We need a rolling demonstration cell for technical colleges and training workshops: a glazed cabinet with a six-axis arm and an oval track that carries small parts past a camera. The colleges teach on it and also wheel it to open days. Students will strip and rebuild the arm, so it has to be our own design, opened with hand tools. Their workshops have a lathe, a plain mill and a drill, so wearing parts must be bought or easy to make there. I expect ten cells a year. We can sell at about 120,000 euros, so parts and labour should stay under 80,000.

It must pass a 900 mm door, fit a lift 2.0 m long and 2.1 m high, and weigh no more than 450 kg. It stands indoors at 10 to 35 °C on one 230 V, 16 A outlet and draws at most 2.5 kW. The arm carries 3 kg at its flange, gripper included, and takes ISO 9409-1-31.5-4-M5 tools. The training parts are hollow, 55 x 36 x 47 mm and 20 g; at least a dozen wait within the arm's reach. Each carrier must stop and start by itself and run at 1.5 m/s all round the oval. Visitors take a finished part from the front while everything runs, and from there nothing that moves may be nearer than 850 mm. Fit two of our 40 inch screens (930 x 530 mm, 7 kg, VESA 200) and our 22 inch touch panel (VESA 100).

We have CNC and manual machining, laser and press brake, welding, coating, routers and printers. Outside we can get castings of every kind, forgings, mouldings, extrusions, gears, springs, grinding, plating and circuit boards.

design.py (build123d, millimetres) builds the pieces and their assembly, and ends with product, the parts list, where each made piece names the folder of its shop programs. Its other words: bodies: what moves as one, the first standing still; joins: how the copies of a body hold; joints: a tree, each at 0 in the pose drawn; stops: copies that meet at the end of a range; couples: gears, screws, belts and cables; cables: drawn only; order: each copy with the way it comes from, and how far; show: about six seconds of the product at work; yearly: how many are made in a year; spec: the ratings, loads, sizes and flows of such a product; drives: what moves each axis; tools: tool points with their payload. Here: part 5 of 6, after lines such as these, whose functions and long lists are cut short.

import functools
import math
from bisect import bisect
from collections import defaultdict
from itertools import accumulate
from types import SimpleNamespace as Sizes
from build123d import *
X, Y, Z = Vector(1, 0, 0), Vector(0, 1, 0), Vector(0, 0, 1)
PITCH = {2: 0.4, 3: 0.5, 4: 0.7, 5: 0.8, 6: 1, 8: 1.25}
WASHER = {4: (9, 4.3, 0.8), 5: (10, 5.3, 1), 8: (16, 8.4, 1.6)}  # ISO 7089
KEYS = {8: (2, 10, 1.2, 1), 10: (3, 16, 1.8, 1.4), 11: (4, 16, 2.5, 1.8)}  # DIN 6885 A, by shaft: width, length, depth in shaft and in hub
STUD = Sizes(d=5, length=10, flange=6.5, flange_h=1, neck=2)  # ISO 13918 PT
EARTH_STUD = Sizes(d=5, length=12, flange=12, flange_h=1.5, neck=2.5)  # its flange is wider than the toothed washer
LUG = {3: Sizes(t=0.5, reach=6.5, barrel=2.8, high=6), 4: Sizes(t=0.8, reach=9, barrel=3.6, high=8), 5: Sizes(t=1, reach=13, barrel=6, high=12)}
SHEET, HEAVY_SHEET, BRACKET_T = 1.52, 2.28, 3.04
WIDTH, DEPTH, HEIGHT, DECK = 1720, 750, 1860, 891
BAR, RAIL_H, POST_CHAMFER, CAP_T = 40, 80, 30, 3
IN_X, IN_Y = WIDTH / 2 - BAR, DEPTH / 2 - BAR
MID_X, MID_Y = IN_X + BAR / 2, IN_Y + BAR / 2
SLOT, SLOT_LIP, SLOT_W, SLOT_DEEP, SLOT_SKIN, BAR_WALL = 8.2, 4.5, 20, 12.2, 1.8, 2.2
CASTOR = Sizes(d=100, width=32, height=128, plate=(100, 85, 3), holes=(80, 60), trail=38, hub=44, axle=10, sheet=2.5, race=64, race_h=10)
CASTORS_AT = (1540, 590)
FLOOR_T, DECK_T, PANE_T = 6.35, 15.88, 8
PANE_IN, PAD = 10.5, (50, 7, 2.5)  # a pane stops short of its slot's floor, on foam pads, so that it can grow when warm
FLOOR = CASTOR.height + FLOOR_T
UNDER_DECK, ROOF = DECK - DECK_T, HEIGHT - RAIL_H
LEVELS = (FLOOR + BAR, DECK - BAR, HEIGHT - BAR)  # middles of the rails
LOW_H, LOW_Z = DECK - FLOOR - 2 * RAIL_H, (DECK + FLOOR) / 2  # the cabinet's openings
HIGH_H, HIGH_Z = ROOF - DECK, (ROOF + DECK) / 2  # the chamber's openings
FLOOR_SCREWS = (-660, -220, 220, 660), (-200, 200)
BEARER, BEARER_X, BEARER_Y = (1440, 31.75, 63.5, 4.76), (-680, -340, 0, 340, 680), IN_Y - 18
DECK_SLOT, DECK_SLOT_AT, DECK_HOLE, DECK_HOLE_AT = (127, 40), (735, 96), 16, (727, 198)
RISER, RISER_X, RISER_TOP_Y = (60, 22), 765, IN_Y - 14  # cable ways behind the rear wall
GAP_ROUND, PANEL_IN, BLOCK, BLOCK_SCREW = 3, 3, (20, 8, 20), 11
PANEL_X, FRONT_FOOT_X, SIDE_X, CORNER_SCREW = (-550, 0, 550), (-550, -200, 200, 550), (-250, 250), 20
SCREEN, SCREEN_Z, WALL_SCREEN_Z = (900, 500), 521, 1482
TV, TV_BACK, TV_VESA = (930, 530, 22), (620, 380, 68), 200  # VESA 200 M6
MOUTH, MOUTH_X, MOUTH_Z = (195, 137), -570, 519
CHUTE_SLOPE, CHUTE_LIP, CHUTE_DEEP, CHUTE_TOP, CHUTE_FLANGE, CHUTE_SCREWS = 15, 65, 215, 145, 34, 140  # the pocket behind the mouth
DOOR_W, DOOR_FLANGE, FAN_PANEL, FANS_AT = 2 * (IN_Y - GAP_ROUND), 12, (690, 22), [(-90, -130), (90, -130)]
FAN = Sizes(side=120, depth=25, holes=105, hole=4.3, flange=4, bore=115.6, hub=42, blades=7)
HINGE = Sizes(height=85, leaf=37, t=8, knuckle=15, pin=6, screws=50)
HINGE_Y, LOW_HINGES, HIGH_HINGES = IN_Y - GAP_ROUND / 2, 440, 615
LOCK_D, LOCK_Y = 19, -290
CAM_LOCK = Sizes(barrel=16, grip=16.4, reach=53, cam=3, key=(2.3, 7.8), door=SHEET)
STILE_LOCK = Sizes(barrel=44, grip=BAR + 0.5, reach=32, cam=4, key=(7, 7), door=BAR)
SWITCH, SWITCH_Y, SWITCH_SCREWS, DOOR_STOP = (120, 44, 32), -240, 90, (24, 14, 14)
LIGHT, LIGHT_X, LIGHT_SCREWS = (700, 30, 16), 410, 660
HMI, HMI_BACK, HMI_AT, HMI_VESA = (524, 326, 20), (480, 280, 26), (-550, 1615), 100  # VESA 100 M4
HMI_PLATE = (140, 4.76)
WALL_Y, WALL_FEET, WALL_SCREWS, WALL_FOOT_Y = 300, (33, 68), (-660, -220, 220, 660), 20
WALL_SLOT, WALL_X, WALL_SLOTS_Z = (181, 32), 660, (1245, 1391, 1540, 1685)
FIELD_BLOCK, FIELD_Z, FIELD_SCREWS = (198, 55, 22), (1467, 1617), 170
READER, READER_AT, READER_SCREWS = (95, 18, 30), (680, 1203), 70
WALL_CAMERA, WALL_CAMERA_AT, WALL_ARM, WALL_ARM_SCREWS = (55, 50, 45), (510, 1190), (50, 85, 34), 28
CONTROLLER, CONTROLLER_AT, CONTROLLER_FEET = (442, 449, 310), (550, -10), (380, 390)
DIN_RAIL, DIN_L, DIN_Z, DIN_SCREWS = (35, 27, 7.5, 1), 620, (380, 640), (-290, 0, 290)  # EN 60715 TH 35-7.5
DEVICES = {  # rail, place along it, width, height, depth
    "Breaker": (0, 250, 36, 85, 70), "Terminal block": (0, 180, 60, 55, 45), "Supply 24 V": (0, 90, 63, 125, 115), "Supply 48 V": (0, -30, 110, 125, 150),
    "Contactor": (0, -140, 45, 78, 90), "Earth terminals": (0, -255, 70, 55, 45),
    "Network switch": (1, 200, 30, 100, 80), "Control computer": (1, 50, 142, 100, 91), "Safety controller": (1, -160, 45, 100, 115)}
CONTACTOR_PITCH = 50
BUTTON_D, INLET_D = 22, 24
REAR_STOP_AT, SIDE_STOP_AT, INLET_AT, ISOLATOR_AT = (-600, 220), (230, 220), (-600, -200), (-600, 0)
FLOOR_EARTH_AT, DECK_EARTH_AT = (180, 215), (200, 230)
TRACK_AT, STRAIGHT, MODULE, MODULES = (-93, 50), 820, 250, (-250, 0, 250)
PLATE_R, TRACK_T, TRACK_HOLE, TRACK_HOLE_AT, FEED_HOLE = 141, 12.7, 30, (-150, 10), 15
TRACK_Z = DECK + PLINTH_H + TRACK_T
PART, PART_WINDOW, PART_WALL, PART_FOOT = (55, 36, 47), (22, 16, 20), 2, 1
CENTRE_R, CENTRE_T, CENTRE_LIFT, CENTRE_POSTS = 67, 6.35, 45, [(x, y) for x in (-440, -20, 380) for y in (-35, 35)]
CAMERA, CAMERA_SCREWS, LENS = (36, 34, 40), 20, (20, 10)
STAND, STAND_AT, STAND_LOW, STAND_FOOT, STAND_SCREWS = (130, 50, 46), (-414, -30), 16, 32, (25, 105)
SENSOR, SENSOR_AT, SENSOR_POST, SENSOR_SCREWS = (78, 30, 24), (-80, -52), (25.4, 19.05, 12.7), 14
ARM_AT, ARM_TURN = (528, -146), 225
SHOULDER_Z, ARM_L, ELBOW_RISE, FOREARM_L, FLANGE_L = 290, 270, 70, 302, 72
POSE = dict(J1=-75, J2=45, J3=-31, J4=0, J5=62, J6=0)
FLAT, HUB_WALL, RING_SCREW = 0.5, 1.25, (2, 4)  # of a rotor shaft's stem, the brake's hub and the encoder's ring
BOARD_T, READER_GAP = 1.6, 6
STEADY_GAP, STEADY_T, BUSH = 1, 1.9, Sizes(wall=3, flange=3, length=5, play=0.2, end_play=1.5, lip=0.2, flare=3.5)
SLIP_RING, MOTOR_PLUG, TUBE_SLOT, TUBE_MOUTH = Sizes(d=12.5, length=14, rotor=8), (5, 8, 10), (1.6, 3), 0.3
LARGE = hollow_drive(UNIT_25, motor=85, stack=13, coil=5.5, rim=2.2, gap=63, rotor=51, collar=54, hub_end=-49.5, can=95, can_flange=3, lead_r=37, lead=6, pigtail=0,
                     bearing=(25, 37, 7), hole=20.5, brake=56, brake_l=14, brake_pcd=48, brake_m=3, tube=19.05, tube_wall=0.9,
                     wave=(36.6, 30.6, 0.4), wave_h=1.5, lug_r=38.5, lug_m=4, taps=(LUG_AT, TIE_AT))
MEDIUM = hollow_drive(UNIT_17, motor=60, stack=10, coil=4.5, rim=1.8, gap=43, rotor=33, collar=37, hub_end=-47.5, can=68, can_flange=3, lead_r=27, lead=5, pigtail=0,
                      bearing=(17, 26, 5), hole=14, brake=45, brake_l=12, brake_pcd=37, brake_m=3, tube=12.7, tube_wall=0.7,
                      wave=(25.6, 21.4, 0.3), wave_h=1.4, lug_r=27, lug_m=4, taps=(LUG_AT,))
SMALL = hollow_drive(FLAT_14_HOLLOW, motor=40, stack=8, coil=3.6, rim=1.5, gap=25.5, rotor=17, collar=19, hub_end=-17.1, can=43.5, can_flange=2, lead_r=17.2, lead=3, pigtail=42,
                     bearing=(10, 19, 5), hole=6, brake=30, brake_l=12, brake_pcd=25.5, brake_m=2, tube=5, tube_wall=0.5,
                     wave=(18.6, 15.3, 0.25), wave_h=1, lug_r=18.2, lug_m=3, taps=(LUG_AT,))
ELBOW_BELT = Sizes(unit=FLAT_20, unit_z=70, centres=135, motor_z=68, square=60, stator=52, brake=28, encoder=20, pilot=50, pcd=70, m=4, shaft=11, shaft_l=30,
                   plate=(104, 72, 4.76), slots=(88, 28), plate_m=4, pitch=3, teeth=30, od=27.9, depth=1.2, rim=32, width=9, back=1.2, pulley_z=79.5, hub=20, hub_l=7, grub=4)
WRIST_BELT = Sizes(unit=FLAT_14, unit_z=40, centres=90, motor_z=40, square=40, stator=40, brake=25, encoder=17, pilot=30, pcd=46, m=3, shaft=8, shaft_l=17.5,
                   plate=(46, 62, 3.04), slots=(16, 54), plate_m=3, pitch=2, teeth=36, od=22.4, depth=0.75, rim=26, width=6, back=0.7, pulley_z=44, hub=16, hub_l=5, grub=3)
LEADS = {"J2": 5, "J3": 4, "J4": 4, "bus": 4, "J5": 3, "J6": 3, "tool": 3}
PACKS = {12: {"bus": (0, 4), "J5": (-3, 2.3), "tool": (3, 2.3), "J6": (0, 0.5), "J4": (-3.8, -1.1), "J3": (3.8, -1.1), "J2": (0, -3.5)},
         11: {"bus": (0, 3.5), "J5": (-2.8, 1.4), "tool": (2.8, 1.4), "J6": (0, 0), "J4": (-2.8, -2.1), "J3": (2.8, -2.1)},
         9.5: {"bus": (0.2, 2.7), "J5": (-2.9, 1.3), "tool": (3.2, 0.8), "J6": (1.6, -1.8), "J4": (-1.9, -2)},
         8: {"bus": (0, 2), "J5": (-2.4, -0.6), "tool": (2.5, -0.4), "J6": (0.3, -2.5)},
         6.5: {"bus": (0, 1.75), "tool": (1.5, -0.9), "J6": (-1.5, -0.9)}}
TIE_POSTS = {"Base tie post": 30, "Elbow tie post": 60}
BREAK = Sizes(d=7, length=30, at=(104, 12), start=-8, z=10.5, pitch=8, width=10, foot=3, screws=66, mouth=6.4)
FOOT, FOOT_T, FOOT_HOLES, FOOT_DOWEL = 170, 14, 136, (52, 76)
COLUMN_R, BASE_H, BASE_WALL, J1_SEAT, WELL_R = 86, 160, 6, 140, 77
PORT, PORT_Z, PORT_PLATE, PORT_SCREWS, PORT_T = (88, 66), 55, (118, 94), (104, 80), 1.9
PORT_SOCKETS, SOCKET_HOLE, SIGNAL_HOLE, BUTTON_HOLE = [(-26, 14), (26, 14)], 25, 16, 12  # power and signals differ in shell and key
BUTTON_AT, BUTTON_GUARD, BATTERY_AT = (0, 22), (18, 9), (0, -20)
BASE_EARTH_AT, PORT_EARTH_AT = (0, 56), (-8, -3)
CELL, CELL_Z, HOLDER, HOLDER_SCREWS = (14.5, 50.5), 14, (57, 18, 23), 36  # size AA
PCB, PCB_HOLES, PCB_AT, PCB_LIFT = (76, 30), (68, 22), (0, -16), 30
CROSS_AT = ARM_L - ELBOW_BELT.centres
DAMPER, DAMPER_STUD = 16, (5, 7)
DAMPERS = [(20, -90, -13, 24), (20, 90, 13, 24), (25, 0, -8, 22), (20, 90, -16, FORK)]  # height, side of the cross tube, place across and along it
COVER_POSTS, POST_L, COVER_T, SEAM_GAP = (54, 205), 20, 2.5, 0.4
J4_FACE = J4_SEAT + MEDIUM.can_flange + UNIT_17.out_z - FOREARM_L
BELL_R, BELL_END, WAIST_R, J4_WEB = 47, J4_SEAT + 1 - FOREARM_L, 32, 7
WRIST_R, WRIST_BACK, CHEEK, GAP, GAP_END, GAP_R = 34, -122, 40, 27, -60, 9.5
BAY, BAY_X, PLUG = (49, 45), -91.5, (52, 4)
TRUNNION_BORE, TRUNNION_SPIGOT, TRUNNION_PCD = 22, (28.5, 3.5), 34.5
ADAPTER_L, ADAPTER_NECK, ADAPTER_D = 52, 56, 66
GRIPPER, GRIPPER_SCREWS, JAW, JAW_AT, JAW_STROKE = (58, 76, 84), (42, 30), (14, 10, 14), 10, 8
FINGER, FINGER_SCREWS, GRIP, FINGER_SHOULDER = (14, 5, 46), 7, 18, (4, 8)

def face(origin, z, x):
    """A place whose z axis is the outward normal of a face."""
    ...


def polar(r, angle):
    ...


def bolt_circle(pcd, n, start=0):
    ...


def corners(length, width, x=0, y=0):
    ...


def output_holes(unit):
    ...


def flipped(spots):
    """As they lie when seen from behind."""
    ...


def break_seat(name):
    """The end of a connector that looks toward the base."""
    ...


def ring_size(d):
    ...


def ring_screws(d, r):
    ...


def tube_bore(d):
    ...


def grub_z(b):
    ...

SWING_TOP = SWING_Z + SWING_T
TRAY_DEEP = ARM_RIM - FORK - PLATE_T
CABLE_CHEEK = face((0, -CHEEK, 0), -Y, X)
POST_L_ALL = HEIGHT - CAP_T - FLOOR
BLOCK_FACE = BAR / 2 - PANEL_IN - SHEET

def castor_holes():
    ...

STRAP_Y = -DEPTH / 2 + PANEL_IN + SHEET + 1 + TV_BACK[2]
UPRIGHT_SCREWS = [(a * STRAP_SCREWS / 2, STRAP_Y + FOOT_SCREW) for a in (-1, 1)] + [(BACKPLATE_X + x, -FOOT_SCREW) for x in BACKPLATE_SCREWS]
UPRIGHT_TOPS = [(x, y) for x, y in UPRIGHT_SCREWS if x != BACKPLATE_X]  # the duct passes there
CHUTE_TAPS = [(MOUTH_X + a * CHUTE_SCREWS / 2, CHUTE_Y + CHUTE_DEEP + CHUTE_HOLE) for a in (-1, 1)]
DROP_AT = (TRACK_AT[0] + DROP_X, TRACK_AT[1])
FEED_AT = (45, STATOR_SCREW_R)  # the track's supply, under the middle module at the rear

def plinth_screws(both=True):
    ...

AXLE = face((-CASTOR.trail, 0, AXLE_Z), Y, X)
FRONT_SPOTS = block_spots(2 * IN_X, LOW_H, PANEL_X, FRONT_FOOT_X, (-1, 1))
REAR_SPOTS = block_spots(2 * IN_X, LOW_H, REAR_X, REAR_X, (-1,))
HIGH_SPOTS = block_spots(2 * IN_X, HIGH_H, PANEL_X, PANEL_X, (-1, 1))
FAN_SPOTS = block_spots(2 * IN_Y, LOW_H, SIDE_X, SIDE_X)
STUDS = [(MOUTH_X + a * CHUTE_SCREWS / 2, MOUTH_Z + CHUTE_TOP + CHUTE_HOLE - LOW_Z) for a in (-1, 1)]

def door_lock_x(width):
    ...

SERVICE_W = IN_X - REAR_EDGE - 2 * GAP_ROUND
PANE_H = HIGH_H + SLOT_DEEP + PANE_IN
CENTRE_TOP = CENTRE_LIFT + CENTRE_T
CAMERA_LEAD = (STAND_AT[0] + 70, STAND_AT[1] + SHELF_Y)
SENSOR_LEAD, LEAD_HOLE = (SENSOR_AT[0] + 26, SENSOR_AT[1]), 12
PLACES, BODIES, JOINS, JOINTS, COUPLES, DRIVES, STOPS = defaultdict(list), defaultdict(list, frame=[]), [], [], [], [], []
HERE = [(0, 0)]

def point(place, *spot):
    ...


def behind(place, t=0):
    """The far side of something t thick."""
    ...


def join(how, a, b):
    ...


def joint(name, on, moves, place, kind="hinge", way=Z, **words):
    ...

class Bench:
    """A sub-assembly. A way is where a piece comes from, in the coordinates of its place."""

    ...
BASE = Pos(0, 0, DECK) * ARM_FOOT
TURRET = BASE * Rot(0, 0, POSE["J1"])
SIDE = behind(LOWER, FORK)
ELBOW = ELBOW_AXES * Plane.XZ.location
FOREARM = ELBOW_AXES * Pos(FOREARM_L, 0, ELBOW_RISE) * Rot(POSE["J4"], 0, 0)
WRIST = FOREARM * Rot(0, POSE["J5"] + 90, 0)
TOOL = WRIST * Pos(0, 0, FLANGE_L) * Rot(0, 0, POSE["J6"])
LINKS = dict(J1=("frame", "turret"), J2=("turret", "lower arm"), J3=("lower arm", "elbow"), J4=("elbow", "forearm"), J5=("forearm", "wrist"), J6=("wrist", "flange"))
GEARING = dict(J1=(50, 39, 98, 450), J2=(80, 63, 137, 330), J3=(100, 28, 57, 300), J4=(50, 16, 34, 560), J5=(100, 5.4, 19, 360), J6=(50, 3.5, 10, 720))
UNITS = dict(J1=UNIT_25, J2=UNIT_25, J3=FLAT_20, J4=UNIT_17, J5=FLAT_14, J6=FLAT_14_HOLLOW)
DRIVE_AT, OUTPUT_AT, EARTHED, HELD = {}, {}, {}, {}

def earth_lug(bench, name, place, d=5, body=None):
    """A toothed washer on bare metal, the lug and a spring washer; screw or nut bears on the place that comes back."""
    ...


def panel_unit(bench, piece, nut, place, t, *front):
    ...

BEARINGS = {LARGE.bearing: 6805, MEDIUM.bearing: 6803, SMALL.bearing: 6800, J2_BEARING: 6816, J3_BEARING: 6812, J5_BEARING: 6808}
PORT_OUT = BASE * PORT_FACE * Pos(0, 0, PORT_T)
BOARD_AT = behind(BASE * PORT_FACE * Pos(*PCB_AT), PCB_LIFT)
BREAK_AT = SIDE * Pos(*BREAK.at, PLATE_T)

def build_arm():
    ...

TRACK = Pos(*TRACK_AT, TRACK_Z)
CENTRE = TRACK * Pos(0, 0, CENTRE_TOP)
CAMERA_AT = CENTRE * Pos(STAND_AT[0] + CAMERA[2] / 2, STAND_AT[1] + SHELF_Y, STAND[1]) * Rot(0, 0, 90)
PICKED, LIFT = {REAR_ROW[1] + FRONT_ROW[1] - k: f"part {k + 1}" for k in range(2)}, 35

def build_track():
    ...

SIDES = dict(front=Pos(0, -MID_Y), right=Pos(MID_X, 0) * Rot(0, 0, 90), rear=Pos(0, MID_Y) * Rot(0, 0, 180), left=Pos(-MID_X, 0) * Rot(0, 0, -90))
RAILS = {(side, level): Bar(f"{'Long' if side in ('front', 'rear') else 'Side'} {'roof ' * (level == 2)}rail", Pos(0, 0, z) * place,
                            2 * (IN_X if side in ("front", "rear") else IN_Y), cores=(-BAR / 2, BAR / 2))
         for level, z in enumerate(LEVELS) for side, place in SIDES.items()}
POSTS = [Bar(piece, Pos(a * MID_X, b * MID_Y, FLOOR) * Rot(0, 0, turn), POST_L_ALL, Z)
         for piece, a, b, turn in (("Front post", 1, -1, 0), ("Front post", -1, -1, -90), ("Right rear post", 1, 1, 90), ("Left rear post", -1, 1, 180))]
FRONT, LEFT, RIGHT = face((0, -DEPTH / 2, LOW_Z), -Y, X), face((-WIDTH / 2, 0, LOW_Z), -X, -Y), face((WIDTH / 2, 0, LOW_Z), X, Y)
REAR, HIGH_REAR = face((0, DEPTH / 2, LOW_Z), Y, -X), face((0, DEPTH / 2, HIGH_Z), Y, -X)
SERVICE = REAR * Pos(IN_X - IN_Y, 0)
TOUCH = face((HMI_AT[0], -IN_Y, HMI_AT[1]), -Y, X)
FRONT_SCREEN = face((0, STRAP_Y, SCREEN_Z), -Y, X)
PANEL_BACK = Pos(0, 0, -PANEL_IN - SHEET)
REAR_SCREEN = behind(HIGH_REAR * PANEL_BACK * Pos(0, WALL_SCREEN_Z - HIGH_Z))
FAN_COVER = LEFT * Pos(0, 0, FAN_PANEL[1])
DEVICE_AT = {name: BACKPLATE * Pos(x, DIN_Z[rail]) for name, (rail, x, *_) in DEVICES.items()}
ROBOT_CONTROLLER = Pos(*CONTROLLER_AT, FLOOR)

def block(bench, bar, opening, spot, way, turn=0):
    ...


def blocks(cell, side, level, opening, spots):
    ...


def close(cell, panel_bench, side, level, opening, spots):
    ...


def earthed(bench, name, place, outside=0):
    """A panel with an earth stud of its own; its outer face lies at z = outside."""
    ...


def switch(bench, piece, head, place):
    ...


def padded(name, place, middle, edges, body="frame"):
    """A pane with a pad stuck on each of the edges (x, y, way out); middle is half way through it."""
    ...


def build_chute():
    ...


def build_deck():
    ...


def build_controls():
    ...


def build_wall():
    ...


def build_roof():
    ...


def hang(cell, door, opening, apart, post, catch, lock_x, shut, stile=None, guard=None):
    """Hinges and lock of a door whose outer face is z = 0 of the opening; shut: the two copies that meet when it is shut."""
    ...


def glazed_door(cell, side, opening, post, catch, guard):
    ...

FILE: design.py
def cabinet_door(cell, name, piece, width, side, opening, post, catch, stops):
    """It shuts against blocks on the rails; stops: their places along it, and -1 below or 1 above."""
    door = Bench(piece, name)
    for x, a in stops:
        rail = RAILS[side, int(a > 0)]
        stop = block(rail, rail, opening, (x, a * (LOW_H / 2 - BLOCK_SCREW)), Y * -a, 180)
    hang(cell, door, opening, LOW_HINGES, post, catch, door_lock_x(width), [earthed(door, piece, opening), stop])


def build_cell():
    cell, floor, under_floor, under_deck = Bench("Cell"), Pos(0, 0, FLOOR), behind(Pos(0, 0, FLOOR), FLOOR_T), behind(Pos(0, 0, UNDER_DECK))

    def from_below(d, length, t, spots):
        """Screws that go up into the deck through something t thick; they come in by the nearer end of the cabinet."""
        for a in (-1, 1):
            cell.put_all(f"Screw M{d}x{length}", under_deck * Pos(0, 0, t), flipped([(x, y) for x, y in spots if a * x > 0]), path=[[0, 0, -RAIL_H - length], [a * WIDTH / 2, 0, 0]])

    cell.put("Floor plate", Pos(0, 0, CASTOR.height))
    for k, spot in enumerate(corners(*CASTORS_AT), 1):
        at, fork, wheel = Pos(*spot, CASTOR.height) * Rot(0, 0, 180), f"castor {k}", f"wheel {k}"
        cell.unit([("Castor plate", at), ("Castor fork", at, fork), ("Castor wheel", at, wheel)], -Z)
        for a in (-1, 1):
            cell.put_all("Lock nut M8", behind(at, CASTOR.plate[2]), [(b * CASTOR.holes[0] / 2, a * CASTOR.holes[1] / 2) for b in (-1, 1)], Y * a, 30)
        joint(fork, "frame", fork, at)
        joint(wheel, fork, wheel, at * AXLE)
    cell.screw(8, 20, floor, castor_holes())
    cell.screw(5, 10, earth_lug(cell, "Floor plate", floor * Pos(*FLOOR_EARTH_AT)))
    for post in POSTS:
        cell.take(post)
    cell.screw(8, 20, under_floor, corners(2 * MID_X, 2 * MID_Y))
    for side in SIDES:
        rail = RAILS[side, 0]
        cell.take(rail, travel=HEIGHT - FLOOR)
        rail.clamp(cell, 6, FLOOR_T, behind(rail.place, RAIL_H / 2), [(x, 0) for x in FLOOR_SCREWS[side in ("left", "right")]])

    cell.put("Robot controller", ROBOT_CONTROLLER, Z, 400)
    cell.screw(6, 16, under_floor, flipped(corners(*CONTROLLER_FEET, *CONTROLLER_AT)))
    cell.take(build_controls(), travel=400)
    cell.put("Screen strap", face((0, STRAP_Y, FLOOR), -Y, X), Y, 400)
    cell.screw(6, 8, floor * Pos(0, 0, HEAVY_SHEET), UPRIGHT_SCREWS, room=600)

    for side in SIDES:
        rail = RAILS[side, 1]
        if side in ("front", "rear"):
            rail.put("Deck bearer", rail.place * Pos(0, BAR / 2, UNDER_DECK - LEVELS[1]), Y)
            rail.clamp(rail, 6, BEARER[3], rail.inside(), [(-x - 20, 0) for x in BEARER_X])
        cell.take(rail, travel=HEIGHT - DECK + RAIL_H)
    cell.take(build_deck(), travel=HEIGHT - MOUTH_Z + CHUTE_LIP)
    cell.screw(6, 12, under_deck * Pos(0, 0, BEARER[3]), [(x, a * BEARER_Y) for x in BEARER_X for a in (-1, 1)], room=100)
    from_below(6, 10, HEAVY_SHEET, UPRIGHT_TOPS)
    cell.put("Screen", FRONT_SCREEN, travel=120)
    cell.screw(6, 12, behind(FRONT_SCREEN, HEAVY_SHEET), corners(TV_VESA, TV_VESA))
    cell.take(build_track(), travel=400)
    from_below(5, 25, 0, [(TRACK_AT[0] + x, TRACK_AT[1] + y) for x, y in plinth_screws()])
    cell.take(build_arm(), travel=400)
    cell.put_all("Washer M8", behind(BASE, DECK_T), corners(FOOT_HOLES, FOOT_HOLES), travel=100)
    cell.screw(8, 30, behind(BASE, DECK_T + WASHER[8][2]), corners(FOOT_HOLES, FOOT_HOLES), room=100)
    cell.take(build_chute(), path=[[0, 0, -1.5 * RAIL_H], [0, -DEPTH, 0]])
    cell.screw(6, 10, under_deck * Pos(0, 0, SHEET), flipped(CHUTE_TAPS), room=100)

    cell.take(build_wall(), travel=HEIGHT - DECK)
    cell.screw(5, 12, Pos(0, WALL_Y + WALL_FOOT_Y, DECK + SHEET), [(x, 0) for x in WALL_SCREWS], "Button screw")
    for trim in cell.put_all("Riser trim", Pos(0, IN_Y, DECK + SHEET), bolt_circle(2 * RISER_X, 2)):
        join("snap", trim, "Deck-1")
    edges = [(0, PANE_H, Y)] + [(a * (IN_X + PANE_IN), PANE_H / 2, X * a) for a in (-1, 1)]
    cell.take(padded("Front pane", face((0, PANE_T / 2 - MID_Y, DECK - SLOT_DEEP), -Y, X), PANE_T / 2, edges), travel=HEIGHT - DECK + 20)
    roof, switches = build_roof()
    cell.take(roof, travel=400)
    RAILS["rear", 2].clamp(cell, 5, SHEET, behind(RAILS["rear", 2].place, RAIL_H / 2), [(x, 0) for x in WALL_SCREWS], "Button screw")
    for post in POSTS:
        join("press", cell.put("Front post cap" if post.piece.startswith("Front") else "Rear post cap", post.place * Pos(0, 0, POST_L_ALL)), post.piece)
    case, tape, glass = cell.unit([("Touch panel", TOUCH), ("Glass tape", TOUCH), ("Touch glass", TOUCH)])
    join("glue", tape, case)
    join("glue", glass, tape)
    cell.screw(4, 12, behind(TOUCH, HMI_PLATE[1]), corners(HMI_VESA, HMI_VESA))

    glazed_door(cell, "right", face((WIDTH / 2, 0, HIGH_Z), X, Y), POSTS[2], POSTS[0], switches["right"])
    glazed_door(cell, "left", face((-WIDTH / 2, 0, HIGH_Z), -X, Y), POSTS[3], POSTS[1], switches["left"])
    cabinet_door(cell, "cabinet door", "Louvred door", DOOR_W, "right", RIGHT, POSTS[2], POSTS[0].piece, [(SIDE_X[0], -1)])

    low, outside = Bench("Lower rear panel"), REAR * Pos(0, 0, -PANEL_IN)
    catch = earthed(low, "Lower rear panel", REAR * PANEL_BACK, SHEET)
    switch(low, "Stop button", "head", outside * Pos(*REAR_STOP_AT))
    switch(low, "Isolator", "knob", outside * Pos(*ISOLATOR_AT))
    panel_unit(low, "Mains inlet", "Mains inlet nut", outside * Pos(*INLET_AT), SHEET)
    close(cell, low, "rear", 0, REAR, REAR_SPOTS)
    stops = [(door_lock_x(width), a) for width in (SERVICE_W / 2, SERVICE_W) for a in (-1, 1)]
    cabinet_door(cell, "service door", "Service door", SERVICE_W, "rear", SERVICE, POSTS[3], catch, stops)

    front = Bench("Front panel")
    sheet = earthed(front, "Front panel", FRONT * PANEL_BACK, SHEET)
    for spot in STUDS:
        join("weld", sheet, front.put("Weld stud", behind(FRONT * PANEL_BACK * Pos(*spot))))
    close(cell, front, "front", 0, FRONT, FRONT_SPOTS)
    for piece, t in (("Washer M5", SHEET), ("Lock nut M5", SHEET + WASHER[5][2])):
        cell.put_all(piece, behind(FRONT * PANEL_BACK, t), flipped(STUDS), path=[[0, 2 * BAR, 0], [-WIDTH / 4, 0, 0]])

    fans = Bench("Fan panel")
    earthed(fans, "Fan panel", FAN_COVER)
    switch(fans, "Stop button", "head", FAN_COVER * Pos(*SIDE_STOP_AT))
    for spot in FANS_AT:
        at = behind(FAN_COVER * Pos(*spot), SHEET)
        fans.unit([("Fan", at), ("Fan rotor", at)])
        fans.screw(4, 35, FAN_COVER * Pos(*spot), corners(FAN.holes, FAN.holes), "Button screw")
        fans.put_all("Lock nut M4", at * Pos(0, 0, FAN.depth), corners(FAN.holes, FAN.holes))
    blocks(cell, "left", 0, LEFT, FAN_SPOTS)
    cell.put_all("Panel standoff", LEFT * PANEL_BACK, [spot for spot, _ in FAN_SPOTS])
    cell.take(fans, LEFT)
    cell.screw(5, 10, FAN_COVER, [spot for spot, _ in FAN_SPOTS], "Button screw")

    high = Bench("Upper rear panel")
    earthed(high, "Upper rear panel", HIGH_REAR * PANEL_BACK, SHEET)
    high.put("Screen", REAR_SCREEN)
    high.screw(6, 10, behind(REAR_SCREEN, SHEET), corners(TV_VESA, TV_VESA), "Button screw")
    close(cell, high, "rear", 1, HIGH_REAR, HIGH_SPOTS)
    return cell


GROUPS, STEPS = build_cell().order()


# ---------------------------------------------------------------- cables, all

CABLES, LANES, BEND = [], defaultdict(int), 3.2
ROLL = (30, 30, 135)  # of the bundle at the start of each stretch
ROW = {"J5": -5, "bus": -1.4, "J6": 2.2, "tool": 5.4}  # each cable's place behind the wrist's servo
# On each side of J1 to J5 a tie or a grip holds the bundle, and between the two it lies in a coil. A coil: radii, heights and angles at both ends
COILS = dict(J1=[((62, 50), (27, 20), (-45, 270))], J2=[((27, 27), (4, 22), (-225, -360)), ((32, 37), (24, 24), (-405, -630))],
             J3=[((31, 28), (24, 24), (90, -45)), ((21, 18), (20, -4), (-90, -180))], J4=[((26, 24), (-27, -4), (90, -765))], J5=[((26, 23), (10, 14), (-135, 135))])


def on(body, place, *spots):
    return [(body, Vector(point(place, *spot))) for spot in spots]


def fixed(*spots):
    return on("frame", Pos(), *spots)


def rounded(way, r):
    """Runs straight from corner to corner of its way, and rounds each corner: the body, place and heading of each point."""
    heads = [(b - a).normalized() for (_, a), (_, b) in zip(way, way[1:])]
    through = [(*way[0], heads[0])]
    for (body, corner), before, after in zip(way[1:], heads, heads[1:]):
        cut = r * math.tan(math.radians(before.get_angle(after)) / 2)
        through += [(body, corner - before * cut, before), (body, corner + after * cut, after)] if cut > 0.3 else [(body, corner, after)]
    return through + [(*way[-1], heads[-1])]


def between(d, start, way, end=()):
    """A cable's own way, from the points that it has in one bundle to those that it has in the next."""
    r = BEND * d
    out, into = ([(body, at + head * s) for body, at, head in last for s in steps] for last, steps in ((start[-1:], (0, r + 0.5)), (end[:1], (-r - 0.5, 0))))
    return [*start[:-1], *rounded(out + way + into, r), *end[1:]]


def cable(d, way, finish="black rubber", start=()):
    """start: the points that it has in a bundle before it goes its own way."""
    CABLES.append({"d": d, "finish": finish, "through": [[body, [round(c, 2) for c in at], [round(c, 4) for c in head]] for body, at, head in between(d, start, way)]})


def coil(name, body, place):
    """Spirals about z, with a corner every 45 degrees."""
    way = []
    for ends in COILS[name]:
        n = abs(ends[2][0] - ends[2][1]) // 45
        way += on(body, place, *[(*polar(r, angle), z) for k in range(n + 1) for r, z, angle in [[a + (b - a) * k / n for a, b in ends]]])
    return way


def strands(roll, *runs):
    """The points of each cable along each run (pack, bend radius, way); every cable keeps its place beside the others."""
    runs = [(PACKS[pack], rounded(way, r)) for pack, r, way in runs]
    points, before = defaultdict(list), runs[0][1][0][2]
    side = Z.cross(before).normalized().rotate(Axis((0, 0, 0), before), roll)
    for pack, run in runs:
        for name in pack:
            points[name].append([])
        for body, at, head in run:
            side -= (before + head) * (side.dot(head) / (1 + before.dot(head)))
            before = head
            for name, (u, v) in pack.items():
                points[name][-1].append((body, at + side * u + head.cross(side) * v, head))
    return points


def held(name, *along):
    return on(*HELD[name], *[(x, 0, 0) for x in along])


def arm_harness():
    """A lead to each motor, one to the gripper, and a bus to all encoders and brakes. J6 has a slip ring.
    Two looms, finished and tested on the bench, meet in the lower arm: one is threaded up from the base, the other back from the wrist, a connector at a time."""
    power, signal = (PORT_OUT * Pos(*spot, -18) for spot in PORT_SOCKETS)
    behind_j4, cheek, b = ELBOW * face((0, ELBOW_RISE, 0), X, Y), FOREARM * CABLE_CHEEK, WRIST_BELT
    lower = strands(ROLL[0],
                    (12, 20, on("frame", power, (0, 0, 0), (0, 0, -22)) + held("base", -74, -60)),
                    (12, 20, held("base", -54, 18) + coil("J1", "frame", BASE) + on("frame", BASE, (0, 0, 20), (0, 0, 46))),
                    (12, 17, on("turret", TURRET, (0, 0, J1_SEAT), (0, 0, SWING_TOP + 6))),
                    (11, 17, on("turret", TURRET, (0, 0, 190), (0, 0, 200)) + held("turret", -20, 15) + on("turret", TURRET, (-26, -45, 275)) + coil("J2", "lower arm", SIDE)
                     + on("lower arm", SIDE, (36, 20, 24)) + held("tray start", 7, -2)))
    upper = strands(ROLL[1],
                    (9.5, 17, held("tray end", -6, 22) + coil("J3", "lower arm", SIDE * Pos(ARM_L, 0)) + on("elbow", ELBOW, (-14, -8, 36)) + held("elbow", -17, 2)),
                    (8, 16, held("elbow", 11, 22) + coil("J4", "elbow", behind_j4) + on("elbow", behind_j4, (-5, -20, 9), (0, 0, 27), (0, 0, 38))),
                    (8, 15, on("forearm", FOREARM, (J4_FACE - 10, 0, 0), (J4_FACE + J4_WEB + 2, 0, 0))))
    wrist = strands(ROLL[2], (6.5, 12, held("cheek", 4, -10) + coil("J5", "forearm", cheek) + on("wrist", cheek, (-23, -2, 14), (-3, -13, 8), (0, 0, -4), (0, 0, -19))))

    def motor(name, d, *way):
        return on(LINKS[name][0], DRIVE_AT[name] * Pos(-d.lead_r, 0, d.rear - d.pigtail), *way)

    def encoder(name, d, *way):
        return on(LINKS[name][0], DRIVE_AT[name] * Pos(-d.brake_pcd / 2, 0, d.reader_end - 3), *way)

    def board(x, y, *heights):
        return on("frame", BOARD_AT * Pos(x, y, BOARD_T), *[(0, 0, z) for z in heights])

    def connector(name, *along):
        return on("lower arm", BREAK_AT * break_seat(name), *[(0, 0, z) for z in along])

    def past_servo(name, *then):
        """Side by side through the gap behind the wrist's servo, and over its socket."""
        socket, x = b.stator + b.brake + b.encoder + 2 - b.motor_z - CHEEK, BAY_X - BAY[0] / 2 + 2.8 + b.centres
        return on("forearm", cheek * Pos(-b.centres, ROW[name], socket), (x, 0, -CHEEK - socket), (x, 0, 13), *then)

    def tail(name, way, reach=6):
        """The earth core leaves its lead at the motor's plug, for the lug on that link."""
        cable(1.4, way + on(*EARTHED[name], (0, 0, reach), (0, 0, 0)), "green rubber")

    # From the base
    cable(5, on("frame", power, (-8, 5, 0), (-8, 5, -60)) + motor("J1", LARGE, (-34, 0, -18), (0, 0, -18), (0, 0, 0)))
    cable(5, motor("J2", LARGE, (-28, 0, -16.5), (0, 0, -16.5), (0, 0, 0)), start=sum(lower["J2"], []))
    own = {"bus": board(-25, 3, 0, 20), "tool": on("frame", signal, (-3, 0, 0), (-3, 0, -40))}
    for name in PACKS[11]:
        start = between(LEADS[name], [], own[name], sum(lower[name][1:], [])) if name in own else sum(lower[name], [])
        cable(LEADS[name], connector(name, -10, 0), start=start)
    for start, way in ((lower["bus"][1][:1], encoder("J1", LARGE, (-22, 0, -10), (0, 0, -10), (0, 0, 0))),  # the bus's branches
                       (lower["bus"][3][:1], encoder("J2", LARGE, (-26, 0, 1.5), (-3, 0, 1.5))),
                       (lower["bus"][3][-1:], connector("J3 bus", -10, 0))):
        cable(3, way, start=start)

    # From the lower arm
    for name, d, y in (("J3", 4, -4), ("J3 bus", 3, 1)):
        cable(d, connector(name, BREAK.length, BREAK.length + 13.5) + on("lower arm", SIDE * Pos(CROSS_AT + 3, y), (0, 0, -14), (0, 0, -20)))
    laid = {name: between(LEADS[name], [], connector(name, BREAK.length, BREAK.length + 10), sum(upper[name], [])) for name in PACKS[9.5]}
    cable(4, motor("J4", MEDIUM, (0, 28, -58), (0, 0, -30), (0, 0, 0)), start=laid["J4"])
    cable(3, encoder("J4", MEDIUM, (-9, 20, -42), (0, 0, -14), (0, 0, 0)), start=upper["bus"][0][-1:])
    cable(3, past_servo("J5", (0, 0, 13), (0, 0, 0)), start=laid["J5"])
    cable(4, past_servo("bus", (3, 0, 13), (3, 0, 0)), start=laid["bus"])
    ends = {"J6": on("wrist", WRIST, (11, -10, -37)) + motor("J6", SMALL, (0, 0, -17), (0, 0, 4 - MOTOR_PLUG[2])),
            "bus": on("wrist", WRIST, (7, -10, -25)) + encoder("J6", SMALL, (0, 0, -24), (0, 0, 0)),
            "tool": on("wrist", WRIST, (*polar(SLIP_RING.d / 2, 255), -2.5))}
    for name, way in ends.items():
        start = between(3, [], past_servo(name, (-10, 0, 13), (6, 0, 13))[2:], wrist[name][0]) if name == "bus" else between(3, laid[name], past_servo(name, (6, 0, 13)), wrist[name][0])
        cable(3, way, start=start)
    # From the slip ring's rotor, with a spare loop in the adapter; it gets its plug once it is through the tube
    cable(3, on("flange", DRIVE_AT["J6"], (0, 0, SMALL.post_end - BUSH.length))
          + on("flange", TOOL, (0, 0, 8), (0, -2, 37.5), (19.5, -1, 37.5), (19.5, 1, 18), (0, 2, 18), (0, 2, ADAPTER_L - 9)))

    for start, x, y in ((signal * Pos(3, -3), 26, -3), (power * Pos(9, -2), -13, -7), (PORT_OUT * Pos(*BUTTON_AT, -18), 0, -7)):  # to the encoder board
        cable(3, on("frame", start, (0, 0, 0), (0, 0, -34)) + board(x, y, 18.5, 0))
    cable(2, on("frame", PORT_OUT, (0, BATTERY_AT[1] + 9, -12), (0, 7, -12), (0, 7, -44)) + board(0, 7, 10.5, 0))
    # The brakes' pair, to the first brake; the bus carries it on from there
    cable(2, board(-26, -7, 0, 5) + board(-8, -7, 50) + on("frame", DRIVE_AT["J1"] * Rot(0, 0, 30) * Pos(-LARGE.brake / 2, 0, LARGE.rear - LARGE.brake_l / 2), (-26, 0, 0), (0, 0, 0)))

    tail("Connector plate", on("frame", power, (-3, -9, 0), (-3, -9, -8)), 15)
    for name, d in (("J1", LARGE), ("J2", LARGE), ("J4", MEDIUM)):
        tail(name, motor(name, d, (0, d.lead / 2 - 0.5, 0), (0, d.lead / 2 - 0.5, -14.5)))
    tail("J6", motor("J6", SMALL, (0, MOTOR_PLUG[1] / 2, 0), (3.5, 13.6, 0)))
    tail("J3", on("lower arm", SIDE * Pos(CROSS_AT - 3, -5), (0, 0, -20), (0, -15, 0), (0, -15, 25)), 6.5)
    tail("J5", on("forearm", cheek * Pos(-b.centres, -6), (-3, 0, 4), (-3, -4, 13)), 5)


def terminal(name, side=1, copy=0):
    """From the next free terminal on top of a device (side 1) or under it, out to the wiring space behind."""
    (width, height, depth), n = DEVICES[name][2:], LANES[name, side, copy]
    LANES[name, side, copy] += 1
    LANES["all"] += 1
    x, z, turn = (n % 4 - 1.5) * min(9, width / 4) - copy * CONTACTOR_PITCH, depth - 22 - 9 * (n // 4), side * (height / 2 + 30 + 9 * (n // 4))
    return on("frame", DEVICE_AT[name], (x, side * height / 2, z), (x, turn, z), (x, turn, 200 + 7 * (LANES["all"] % 10)))


def controller(k, row):
    x, y, z = CONTROLLER_AT[0] + CONTROLLER[0] / 2 + 10, CONTROLLER_AT[1] + 90 * (k - 1.5), FLOOR + CONTROLLER[2] / 2 + 120 * (row - 0.5)
    return fixed((x, y, z), (x + 34, y, z), (x + 34, y + 30 * (1 - row), FLOOR + CONTROLLER[2] + 80))


def riser(side, height):
    """From the cabinet up behind the rear wall."""
    LANES[side] += 1
    x, y = side * (RISER_X + 7 * (LANES[side] - 3.5)), IN_Y - RISER[1] / 2
    return fixed((x - side * 120, y - 25, UNDER_DECK - 220), (x, y, UNDER_DECK - 150), (x, y, height))


def over_wall(side, x):
    return riser(side, DECK + 100) + fixed((side * (RISER_X + x), RISER_TOP_Y, ROOF - 60), (side * (RISER_X + x), RISER_TOP_Y, ROOF + 30))


def rear(spot, deep, x=0):
    return on("frame", REAR * Pos(*spot, -PANEL_IN), (x, 0, -deep), (x, 0, -deep - 45))

def lug(name, reach):
    return on(*EARTHED[name], (0, 0, reach - LUG[5].high), (0, 0, 0))


def earth_wiring():
    up = (DECK_SLOT_AT[0], DECK_SLOT_AT[1] - 8)
    cable(4, terminal("Terminal block", -1) + lug("Backplate", 120), "green rubber")
    for side, way in ((1, terminal("Terminal block")[::-1]),
                      (1, fixed((250, 230, 600)) + lug("Front panel", 120)),
                      (1, fixed((-300, 285, 560)) + lug("Fan panel", 150)),
                      (1, fixed((-300, 295, 520)) + riser(-1, DECK + 30) + lug("Upper rear panel", 48)),
                      (-1, fixed((500, 270, 230), (740, 285, 280)) + lug("Louvred door", 70)),  # it hangs slack for the door's swing
                      (-1, rear(INLET_AT, 35, 6)[::-1]),  # past the main switch
                      (-1, lug("Lower rear panel", 50)),
                      (-1, fixed((-600, 280, 300), (-700, 290, 400)) + lug("Service door", 70)),  # and so does this
                      (1, fixed((-300, 275, 540)) + riser(-1, DECK + 60) + lug("Rear wall", 30)),
                      (1, lug("Deck", 80)),
                      (-1, lug("Floor plate", 70)),
                      (1, fixed((300, 240, 640), (*up, UNDER_DECK - 150), (*up, DECK + PORT_Z + BASE_EARTH_AT[1])) + lug("Base", 40))):
        cable(4, terminal("Earth terminals", side) + way, "green rubber")


def cell_wiring():
    grey, back = "grey rubber", lambda way: way[::-1]
    cable(9, rear(INLET_AT, 35, -4) + back(rear(ISOLATOR_AT, 47, -6)))
    cable(8, rear(ISOLATOR_AT, 47, 6) + back(terminal("Breaker")))
    cable(8, terminal("Breaker", -1) + back(terminal("Terminal block", -1)))
    for name in ("Supply 24 V", "Supply 48 V"):
        cable(7, terminal("Terminal block", -1) + back(terminal(name, -1)))
    cable(8, terminal("Terminal block") + back(controller(3, 0)))
    for name in ("Control computer", "Safety controller", "Network switch"):
        cable(5, terminal("Supply 24 V") + back(terminal(name, -1)))
    cable(7, terminal("Supply 48 V") + back(terminal("Contactor")))
    cable(7, terminal("Contactor", -1) + back(terminal("Contactor", -1, 1)))
    for k in (0, 1):
        cable(4, terminal("Safety controller", -1) + back(terminal("Contactor", 1, k)))
    cable(5, terminal("Safety controller", -1) + back(controller(3, 1)))
    cable(5, terminal("Network switch", -1) + back(controller(2, 1)), grey)
    for name in ("Control computer", "Safety controller"):
        cable(5, terminal("Network switch") + back(terminal(name)), grey)
    for start in (rear(REAR_STOP_AT, 47), on("frame", FAN_COVER * Pos(*SIDE_STOP_AT), (0, 0, -47), (0, 0, -120)) + fixed((-IN_X + 60, 260, 740))):
        cable(5, start + back(terminal("Safety controller")), "yellow rubber")
    for k, (d, y) in enumerate(((9, -26), (8, -44))):  # power and signals for the arm
        down = (DECK_SLOT_AT[0], DECK_SLOT_AT[1] + y)
        cable(d, on("frame", PORT_OUT * Pos(*PORT_SOCKETS[k]), (0, 0, 16), (0, 0, 56 - 12 * k)) + fixed((*down, DECK + PORT_Z + PORT_SOCKETS[k][1]), (*down, UNDER_DECK - 150)) + back(controller(k, 1)))

    for d, spot, source, finish in ((7, (-2.8, 0), terminal("Contactor", 1, 1), "black rubber"), (5, (3, 2.2), terminal("Control computer"), grey),
                                    (4, (2.4, -2.8), terminal("Supply 24 V"), "black rubber")):
        cable(d, on("frame", TRACK * Pos(*FEED_AT), (*spot, 0), (*spot, UNDER_DECK - TRACK_Z - 60)) + back(source), finish)
    for start, lead, x in ((on("frame", CAMERA_AT, (0, -CAMERA[2] / 2, 14), (0, STAND_AT[0] + CAMERA[2] / 2 - CAMERA_LEAD[0], 14)), CAMERA_LEAD, -6), (on("frame", CENTRE, (*SENSOR_LEAD, SENSOR_POST[2])), SENSOR_LEAD, 6)):
        down = on("frame", TRACK * Pos(*TRACK_HOLE_AT), (x, 0, CENTRE_LIFT / 2), (x, 0, UNDER_DECK - TRACK_Z - 60))
        cable(4, start + on("frame", TRACK, (*lead, CENTRE_LIFT / 2)) + down + back(terminal("Network switch")), grey)

    behind_wall = WALL_Y + 40
    for x, z, source in [(WALL_X, z, "Control computer") for z in FIELD_Z] + [(*READER_AT, "Network switch")]:
        cable(5, terminal(source) + riser(1, z - 100) + fixed((x, behind_wall, z), (x, WALL_Y, z)), grey)
    x, z = WALL_CAMERA_AT[0], WALL_CAMERA_AT[1] - WALL_CAMERA[1] / 2
    cable(5, terminal("Network switch") + riser(1, z - 100) + fixed((x, behind_wall, z), (x, WALL_Y - WALL_ARM[1] + WALL_CAMERA[2], z)), grey)
    for z, source in ((-100, "Terminal block"), (-60, "Control computer")):
        y = IN_Y + 12
        cable(6, terminal(source) + riser(-1, WALL_SCREEN_Z + z - 100) + fixed((-TV[0] / 2 - 150, y, WALL_SCREEN_Z + z), (-TV_BACK[0] / 2, y, WALL_SCREEN_Z + z)))
        x, y = TV_BACK[0] / 2 + 50, STRAP_Y - 20
        cable(6, terminal(source) + fixed((x, 200, SCREEN_Z - z), (x, y, SCREEN_Z - z), (TV_BACK[0] / 2, y, SCREEN_Z - z)))
    for side in (-1, 1):
        x, y = side * (IN_X - SWITCH[2] / 2), SWITCH_Y + SWITCH[0] / 2
        cable(5, terminal("Safety controller") + over_wall(side, 4) + fixed((x, y + 80, ROOF + 15), (x, y, ROOF + 15)), "yellow rubber")
    x, y, z = LIGHT_X + LIGHT[0] / 2, LIGHT[2] / 2 - IN_Y, ROOF + BAR / 2
    cable(4, terminal("Supply 24 V") + over_wall(1, -4) + fixed((x + 25, y, z), (x, y, z)))
    x, z = HMI_AT[0] - HMI_BACK[0] / 2 + 40, HMI_AT[1] + HMI_BACK[1] / 2 - 20
    cable(7, terminal("Control computer") + over_wall(-1, -4) + fixed((x, 30 - IN_Y, ROOF + 30), (x, 30 - IN_Y, z), (x, -IN_Y, z)))
    for spot in FANS_AT:
        hub = behind(FAN_COVER * Pos(*spot), SHEET + FAN.depth)
        cable(3, on("frame", hub, (0, 0, 0), (0, 0, 90)) + fixed((-IN_X + 200, 250, DIN_Z[0] + 90)) + back(terminal("Supply 24 V")))


arm_harness()
cell_wiring()
earth_wiring()


# ---------------------------------------------------------------- the show

def reach(x, y, z):
    """The joints' moves that bring the finger tips to a place, pointing down, with the jaws across the track."""
    tips = FLANGE_L + ADAPTER_L + GRIPPER[2] + 1 + FINGER[2]
    out, up, fore = math.hypot(x - ARM_AT[0], y - ARM_AT[1]), z + tips - DECK - SHOULDER_Z, math.hypot(FOREARM_L, ELBOW_RISE)
    span = math.hypot(out, up)
    j1 = math.degrees(math.atan2(y - ARM_AT[1], x - ARM_AT[0])) % 360 - ARM_TURN
    j2 = math.degrees(math.atan2(out, up) - math.acos((ARM_L ** 2 + span ** 2 - fore ** 2) / (2 * ARM_L * span)))
    j3 = 90 - math.degrees(math.acos((ARM_L ** 2 + fore ** 2 - span ** 2) / (2 * ARM_L * fore)) - math.atan2(ELBOW_RISE, FOREARM_L))
    return {name: round(a - POSE[name], 2) for name, a in zip(POSE, (j1, j2, j3, 0, 90 - j2 - j3, j1 + 270 - ARM_TURN))}


def pick(number):
    """Over a part and down round it; grip, lift it, set it back and let go."""
    (x, y, z), grip = PLACES["Part"][number - 1].position + Z * PART[2], JAW_AT + JAW[1] - PART[1] / 2
    low = z + 0.3 - GRIP
    lift = [{"move": {**reach(x, y, low + LIFT * k / 3), PICKED[number]: LIFT * k / 3}, "seconds": 0.1, "steady": True} for k in (1, 2, 3, 2, 1, 0)]
    return [{"move": {**reach(x, y, z + 25), "jaw 1": 0}, "seconds": 0.9}, {"move": reach(x, y, low), "seconds": 0.25}, {"move": {"jaw 1": grip}, "seconds": 0.15},
            *lift, {"move": {"jaw 1": 0}, "seconds": 0.15}, {"move": reach(x, y, z + 25), "seconds": 0.25}]


SHOW = [*pick(min(PICKED)),
        {"move": reach(*DROP_AT, TRACK_Z + CENTRE_TOP + 2 * PART[2]), "seconds": 0.4},  # over the drop hole
        {"move": {"J1": 30, "J2": -40, "J3": 25, "J4": -70, "J5": -50, "J6": 180, "jaw 1": JAW_STROKE, "carrier 1": 50, **{f"carrier {k}": 300 for k in range(2, 8)}}, "seconds": 1.1},
        *pick(max(PICKED)),
        {"move": {**dict.fromkeys(POSE, 0), **{f"carrier {k}": 450 for k in range(8, 11)}}, "seconds": 1}]


# ---------------------------------------------------------------- what each piece is

ARM_PAINT, PALE, BLACK = "#c9cbe6 paint", "#c9cbe6 plastic", "black plastic"
PROFILE, PLATE, CASTING, BENT, STEEL = "aluminium 6063-T6", "aluminium 6061-T6", "aluminium A356", "aluminium 5052-H32", "steel DC01"
MADE = [  # material, finish, pieces
    (PROFILE, "aluminium", ["Front post", "Right rear post", "Left rear post", "Long rail", "Side rail", "Long roof rail", "Side roof rail", "Roof bar", "Door rail",
                            "Hinge stile", "Lock stile", "Deck bearer", "Shoulder cable tube", "Forearm cable tube"]),
    (PLATE, "aluminium", ["Floor plate", "Panel bracket", "Track plate", "Centre plate", "Tray", "Finger", "Sensor post", "Trunnion", "Shoulder motor can",
                          "Forearm motor can", "Tool motor can", "Elbow motor plate", "Wrist motor plate"]),
    (PLATE, "#dcdce0 paint", ["Deck"]),
    (PLATE, "#dedede paint", ["Carrier"]),
    (PLATE, ARM_PAINT, ["Swing plate", "Side plate", "Tilt housing", "Tool flange", "Gripper adapter", "Bay plug"]),
    (BENT, ARM_PAINT, ["Plinth half", "Connector plate"]),
    (BENT, "aluminium", ["Camera stand"]),
    (BENT, "#2a2c2e paint", ["Camera arm"]),
    (CASTING, ARM_PAINT, ["Base", "Turret", "Lower arm", "Elbow housing", "Forearm"]),
    ("alloy steel 42CrMo4", "blackened steel", ["Shoulder rotor shaft", "Forearm rotor shaft", "Tool rotor shaft"]),
    ("stainless steel 304", "stainless steel", ["Chute", "Chute lid", "Tool cable tube"]),
    (STEEL, "#514d52 paint", ["Front panel", "Lower rear panel", "Upper rear panel"]),
    (STEEL, "#45494e paint", ["Rear wall"]),
    (STEEL, "#27292a paint", ["Louvred door"]),
    (STEEL, "#a9acab paint", ["Fan panel"]),
    ("galvanised steel DX51D", "zinc steel", ["Backplate", "Screen strap"]),
    ("PC", "clear", ["Front pane", "Door pane"]),
    ("acrylic", "#e4e4e8 plastic", ["Roof panel"]),
    ("ABS", PALE, ["Arm cover"]),
    ("PA12", ARM_PAINT, ["Elbow cover", "Wrist cover", "Tail cap"]),
    ("PA12", BLACK, ["Nest"]),
    ("PA12", "#5fa8dc plastic", ["Part"]),
    ("PA12", "#12c818 plastic", ["Shroud"]),
    ("FR4", "green", ["Encoder board"]),
    (PROFILE, "aluminium", ["Door head rail", "Drop tube"]),
    (PLATE, "aluminium", ["Shoulder trunnion", "Elbow trunnion"]),
    ("stainless steel 304", "stainless steel", ["Chute cheek", "Duct", "Duct flange", "Shoulder tube steady", "Forearm tube steady"]),
    (STEEL, "#514d52 paint", ["Service door"]),
    ("alloy steel 42CrMo4", "blackened steel", ["Stop block"]),
    ("acetal (POM)", "white plastic", ["Shoulder tube bush", "Forearm tube bush"]),
    ("stainless steel 304", "stainless steel", ["Shoulder bearing clamp", "Elbow bearing clamp"])]
PIECES = {name: {"folder": name.lower().replace(" ", "_"), "material": material, "finish": finish} for material, finish, names in MADE for name in names}


def threads(d, spots, depth, place=behind(Pos()), male=False, pitch=None):
    return [{"male": male, "d": d, "pitch": pitch or PITCH[d], "from": point(place, *spot, 0), "to": point(place, *spot, -depth)} for spot in spots]


def buy(sold_as, *parts):
    """Each part: name, material, finish, grams, and its threads if it has any."""
    for name, material, finish, grams, *cut in parts:
        PIECES[name] = {"bought": sold_as, "material": material, "finish": finish, "grams": grams, **({"threads": sum(cut, [])} if cut else {})}


def buy_panel_unit(sold_as, name, d, back, finish, grams, *more):
    buy(sold_as, (name, "PA6", finish, grams, threads(d, HERE, back, Pos(), True, 1)), (f"{name} nut", "PA6", finish, 4, threads(d, HERE, 4, Pos(), pitch=1)), *more)


def buy_standoff(name, d, length, grams):
    buy(f"male-female hexagon standoff M{d} x {length}, steel", (name, "mild steel", "zinc steel", grams, threads(d, HERE, 1.5 * d, Pos(), True), threads(d, HERE, 2.5 * d, Pos(0, 0, length))))


STANDARDS = {"Screw": "ISO4762", "Button screw": "ISO7380", "Sunk screw": "ISO10642", "Set screw": "ISO4026", "Nut": "ISO4032", "Lock nut": "ISO10511", "Washer": "ISO7089", "Dowel": "ISO2338"}
PIECES |= {name: {"bought": f"{STANDARDS[kind]} {size}"} for name in PLACES for kind, _, size in [name.rpartition(" ")] if kind in STANDARDS}
for name, s, sold_as, grams in (("Weld stud", STUD, "weld stud M5 x 10, ISO 13918 PT", 1.37), ("Earth weld stud", EARTH_STUD, "earthing weld stud M5 x 12 with a flange of 12", 2.6)):
    buy(f"{sold_as}, steel 4.8, copper plated", (name, "mild steel S235", "copper plated steel", grams, threads(s.d, HERE, s.length - s.neck, behind(Pos(0, 0, s.neck)), True)))
for (bore, outside, width), number in BEARINGS.items():
    if bore < 30:
        PIECES |= {f"Bearing {number} {side}": {"bought": f"BEARING {number}"} for side in ("inner", "outer")}
    else:
        buy(f"thin section ball bearing {number}-2RS, {bore} x {outside} x {width}",
            *[(f"Bearing {number} {side}", "bearing steel", "ground steel", round(0.0021 * (outside ** 2 - bore ** 2) * width)) for side in ("inner", "outer")])
for name, kind, grams in (("J1", "hollow unit 25", (900, 420, 200)), ("J2", "hollow unit 25", (900, 420, 200)), ("J3", "flat unit 20", (330, 200, 60)),
                          ("J4", "hollow unit 17", (420, 200, 100)), ("J5", "flat unit 14", (110, 70, 25)), ("J6", "flat hollow unit 14", (110, 70, 7))):
    u = UNITS[name]
    buy(f"strain wave reducer, {kind}, {GEARING[name][0]} to 1, {GEARING[name][1]} N m, with crossed roller bearing and seals",
        (f"{name} reducer housing", "alloy steel", ARM_PAINT if name == "J6" else "blackened steel", grams[0]),
        (f"{name} reducer output", "alloy steel", "ground steel", grams[1], threads(u.out_m, output_holes(u), 2 * u.out_m, Pos(0, 0, u.out_z))),
        (f"{name} reducer input", "alloy steel", "ground steel", grams[2], *[threads(3, bolt_circle(u.in_pcd, 6), 5, behind(Pos(0, 0, u.in_end)))] * bool(u.in_pcd)))
ENCODER = "two-channel absolute multi-turn safety encoder for an RS-485 bus, 5 V 0.1 A, with 3.6 V back-up input of 0.02 mA"
for size, d, (rated, peak, hold), grams in (("Shoulder", LARGE, (1.4, 4.5, 1.5), (332, 120, 150, 30)), ("Forearm", MEDIUM, (0.5, 1.6, 0.6), (130, 50, 85, 15)),
                                            ("Tool", SMALL, (0.12, 0.4, 0.15), (60, 22, 40, 6))):
    buy(f"frameless torque motor {d.motor} x {d.stack}, 200 V, {rated} N m rated, {peak} N m peak, with potted end windings",
        (f"{size} stator", "electrical steel and copper", "copper", grams[0]), (f"{size} rotor", "steel with magnets", "nickel", grams[1]))
    buy(f"spring-applied brake {d.brake} x {d.brake_l}, 24 V, {hold} N m, splined hub for a shaft with two flats",
        (f"{size} brake", "steel", "blackened steel", grams[2]), (f"{size} brake disc", "steel", "steel", grams[3]))
    buy(f"{ENCODER}, ring type {d.brake}", (f"{size} encoder", "FR4", "green plastic", 12),
        (f"{size} encoder ring", "steel", "blackened steel", grams[3], *[threads(RING_SCREW[0], HERE, (ring_size(d) - d.flats) / 2, at) for at in ring_screws(d, ring_size(d) / 2)]))
for size, d, free, newtons, grams in (("Shoulder", LARGE, 3, 60, 1), ("Forearm", MEDIUM, 2.6, 40, 0.4), ("Tool", SMALL, 1.6, 25, 0.2)):
    buy(f"wave spring washer {' x '.join(map(str, d.wave))} to preload a ball bearing, free height {free}, {newtons} N at {d.wave_h}", (f"{size} wave washer", "spring steel", "blackened steel", grams))
    PIECES[f"{size} wave washer"]["flexible"] = True
buy("capsule slip ring 12.5 with three-arm flange, fork drive and leads, 6 ways, 24 V 2 A", ("Slip ring", "PA6", BLACK, 6), ("Slip ring rotor", "PA6", BLACK, 2))
buy("keyed miniature crimp plug, 4 poles, 250 V 3 A", ("Motor plug", "PA6", "white plastic", 1))
for width, length, *_ in KEYS.values():
    buy(f"parallel key DIN 6885 A {width} x {width} x {length}, steel C45", (f"Key {width}x{length}", "steel C45", "ground steel", round(0.0075 * width * width * length, 1)))
for size, b, watts, torque, kind, grams in (("Elbow", ELBOW_BELT, 200, 0.64, "HTD 3M", (560, 210, 360, 70, 30)), ("Wrist", WRIST_BELT, 50, 0.16, "GT2", (210, 60, 150, 35, 14))):
    buy(f"AC servo motor {b.square} square, 200 V {watts} W, {torque} N m, keyed shaft, with 24 V brake and {ENCODER}",
        (f"{size} servo", "aluminium", "black paint", grams[0], threads(b.m, bolt_circle(b.pcd, 4, 45), 6, Pos())), (f"{size} servo rotor", "steel", "ground steel", grams[1]),
        (f"{size} servo brake", "steel", "black paint", grams[2]), (f"{size} servo encoder", "PA6", BLACK, grams[3]))
    for piece, bore in (("motor pulley", b.shaft), ("reducer pulley", b.unit.in_d)):
        buy(f"flanged {kind} belt pulley with short hub, {b.teeth} teeth, bore {bore} with keyway",
            (f"{size} {piece}", "aluminium", "aluminium", grams[4], threads(b.grub, HERE, (b.hub - bore) / 2, face((0, b.hub / 2, grub_z(b)), Y, X))))
    buy(f"timing belt {kind} {2 * b.centres + b.teeth * b.pitch} x {b.width}", (f"{size} belt", "rubber", "black rubber", 6))
buy("parallel gripper with servo motor and rack drive, 24 V 20 W, 8 mm a jaw, 100 N", ("Gripper", "aluminium", ARM_PAINT, 620),
    ("Gripper jaw", "steel", "ground steel", 25, threads(3, bolt_circle(FINGER_SCREWS, 2), JAW[1], face((0, JAW[1], JAW[2] / 2 + 1), Y, X))))
buy("urethane sleeve 15 x 12 for a 10 pin, 90 Shore A", ("Buffer", "polyurethane rubber", "black rubber", 1.4))
for height in sorted({height for height, *_ in DAMPERS}):
    buy(f"urethane buffer {DAMPER} x {height}, 90 Shore A, with M5 stud", (f"Damper {height}", "polyurethane rubber", PALE, height / 4 + 1, threads(DAMPER_STUD[0], HERE, DAMPER_STUD[1], Pos(), True)))
buy("lithium thionyl chloride cell AA, sleeved, 3.6 V 2.6 Ah", ("Battery", "steel", "white plastic", 18))
buy("battery holder 1 x AA with brass inserts, fused leads and keyed plug", ("Battery holder", "PA6", BLACK, 12, threads(3, bolt_circle(HOLDER_SCREWS, 2), 5)))
for bundle in (12, 11, 9.5, 6.5):
    buy(f"nylon cable tie with screw eye for M4, 180 N, drawn tight on a bundle of {bundle}", (f"Cable tie {bundle}", "PA6", BLACK, 0.8))
for size, hole, bundle, grams in (("Shoulder", tube_bore(LARGE), 12, 1.3), ("Forearm", tube_bore(MEDIUM), 8, 0.7), ("Wrist", TRUNNION_BORE, 6.5, 3.5)):
    buy(f"split rubber cable grip and strain relief for a bore of {hole:g} and a bundle of {bundle}", (f"{size} cable grip", "rubber", "black rubber", grams))
buy("latching miniature inline connector, plug and socket 7 x 30, 4 poles, 250 V 5 A, in four keyings", ("Motor connector", "PA6", BLACK, 3))
buy("latching screened miniature inline connector, plug and socket 7 x 30, 8 poles, 30 V 2 A, in three keyings", ("Signal connector", "brass", "nickel", 5))
buy("clip strip for seven inline connectors of 7, two M4 screws", ("Connector clip", "PA6", "grey plastic", 5))
buy("hexagon standoff M3 x 30, tapped through, brass", ("Board spacer", "brass", "brass", 5, threads(3, HERE, PCB_LIFT)))
buy_panel_unit("keyed circular socket M25, 26 poles, 20 A", "Arm socket", SOCKET_HOLE, 18, "nickel", 45)
buy_panel_unit("circular socket M12, A-coded, 8 poles, 30 V 2 A, for a 16 hole", "Signal socket", SIGNAL_HOLE, 18, "nickel", 18)
buy_panel_unit("key-operated brake release switch 12 mm in a guard, spring return, 24 V 3 A", "Brake button", BUTTON_HOLE, 18, BLACK, 14)
buy_panel_unit("locking mains inlet 230 V 16 A with filter", "Mains inlet", INLET_D, 35, "blue plastic", 40)
buy_panel_unit("latching emergency stop mushroom button for a 22 mm hole, two NC contacts, 24 V", "Stop button", BUTTON_D, 18, "yellow plastic", 14,
               ("Stop button head", "PA6", "red plastic", 14), ("Stop button contacts", "PA6", "grey plastic", 28))
buy_panel_unit("lockable main switch 22 mm, 2-pole, 230 V 20 A", "Isolator", BUTTON_D, 18, "yellow plastic", 14,
               ("Isolator knob", "PA6", "red plastic", 18), ("Isolator contacts", "PA6", "grey plastic", 60))
buy_standoff("Cover standoff", 4, POST_L, 6)
buy_standoff("Long cover standoff", 4, POST_L + TRAY_DEEP, 11)
buy_standoff("Centre standoff", 5, CENTRE_LIFT, 18)
buy_standoff("Panel standoff", 5, 25, 10)
for name, length in TIE_POSTS.items():
    buy_standoff(name, 4, length, length / 3)
for d in (5, 6):
    buy(f"hammer nut for profile 40, slot 8, M{d}, steel", (f"Hammer nut M{d}", "mild steel", "zinc steel", 5, threads(d, HERE, 7.2, Pos(0, 0, 2.2))))
buy("tapped strip for profile 40, slot 8, 70 long, 3 x M6, steel", ("Tapped strip", "mild steel", "zinc steel", 53, threads(6, HERE + bolt_circle(HINGE.screws, 2), 7.2, Pos(0, 0, 2.2))))
buy("quarter-turn panel clip for slot 8, M5", ("Panel block", "PA6-GF30", "grey plastic", 14, threads(5, HERE, 14, face((0, BLOCK_FACE, BLOCK_SCREW), Y, X))))
buy("die-cast angle bracket 40 x 40 for slot 8", ("Angle bracket", "aluminium", "aluminium", 45))
buy("self-adhesive EPDM foam pad 50 x 7 x 2.5", ("Glazing pad", "foam", "black rubber", 0.2))
buy("end cap for profile 40 x 40, 45 degrees", ("Front post cap", "PA6", "dark grey plastic", 4))
buy("end cap for profile 40 x 40", ("Rear post cap", "PA6", "dark grey plastic", 6))
buy("braked swivel castor, polyurethane wheel 100 x 32, 128 high, 150 kg", ("Castor plate", "zinc steel", ARM_PAINT, 295), ("Castor fork", "zinc steel", ARM_PAINT, 424),
    ("Castor wheel", "rubber", PALE, 198))
buy("surface hinge 85 x 74 for profile 40, opens 180 degrees", ("Post leaf", "zinc die-cast", "#8d9096 paint", 150), ("Door leaf", "zinc die-cast", "#8d9096 paint", 140))
for kind, lock, sold_as, finish in (("Cam lock", CAM_LOCK, "cam lock 19 x 16, steel cam 53 x 3, quarter turn", "chrome"), ("Stile lock", STILE_LOCK, "profile door lock 19 x 44, steel cam 32 x 4, quarter turn, 7 square drive", "black paint")):
    buy(sold_as, (f"{kind} barrel", "zinc die-cast", finish, lock.barrel + 2, threads(LOCK_D, HERE, lock.barrel, Pos(), True, 1)), (f"{kind} plug", "zinc steel", finish, lock.barrel + 24),
        (f"{kind} nut", "zinc steel", "zinc steel", 4, threads(LOCK_D, HERE, 4, Pos(), pitch=1)))
buy("T-handle 64 with 7 square shank, to be driven in", ("Lock handle", "zinc die-cast", "black paint", 85))
buy("flat wing knob 44 with 7 square shank, to be driven in", ("Lock knob", "zinc die-cast", "black paint", 32))
buy("40 inch monitor, 230 V 70 W, VESA 200", ("Screen", "ABS", "#383838 plastic", 7000, threads(6, corners(TV_VESA, TV_VESA), 12)))
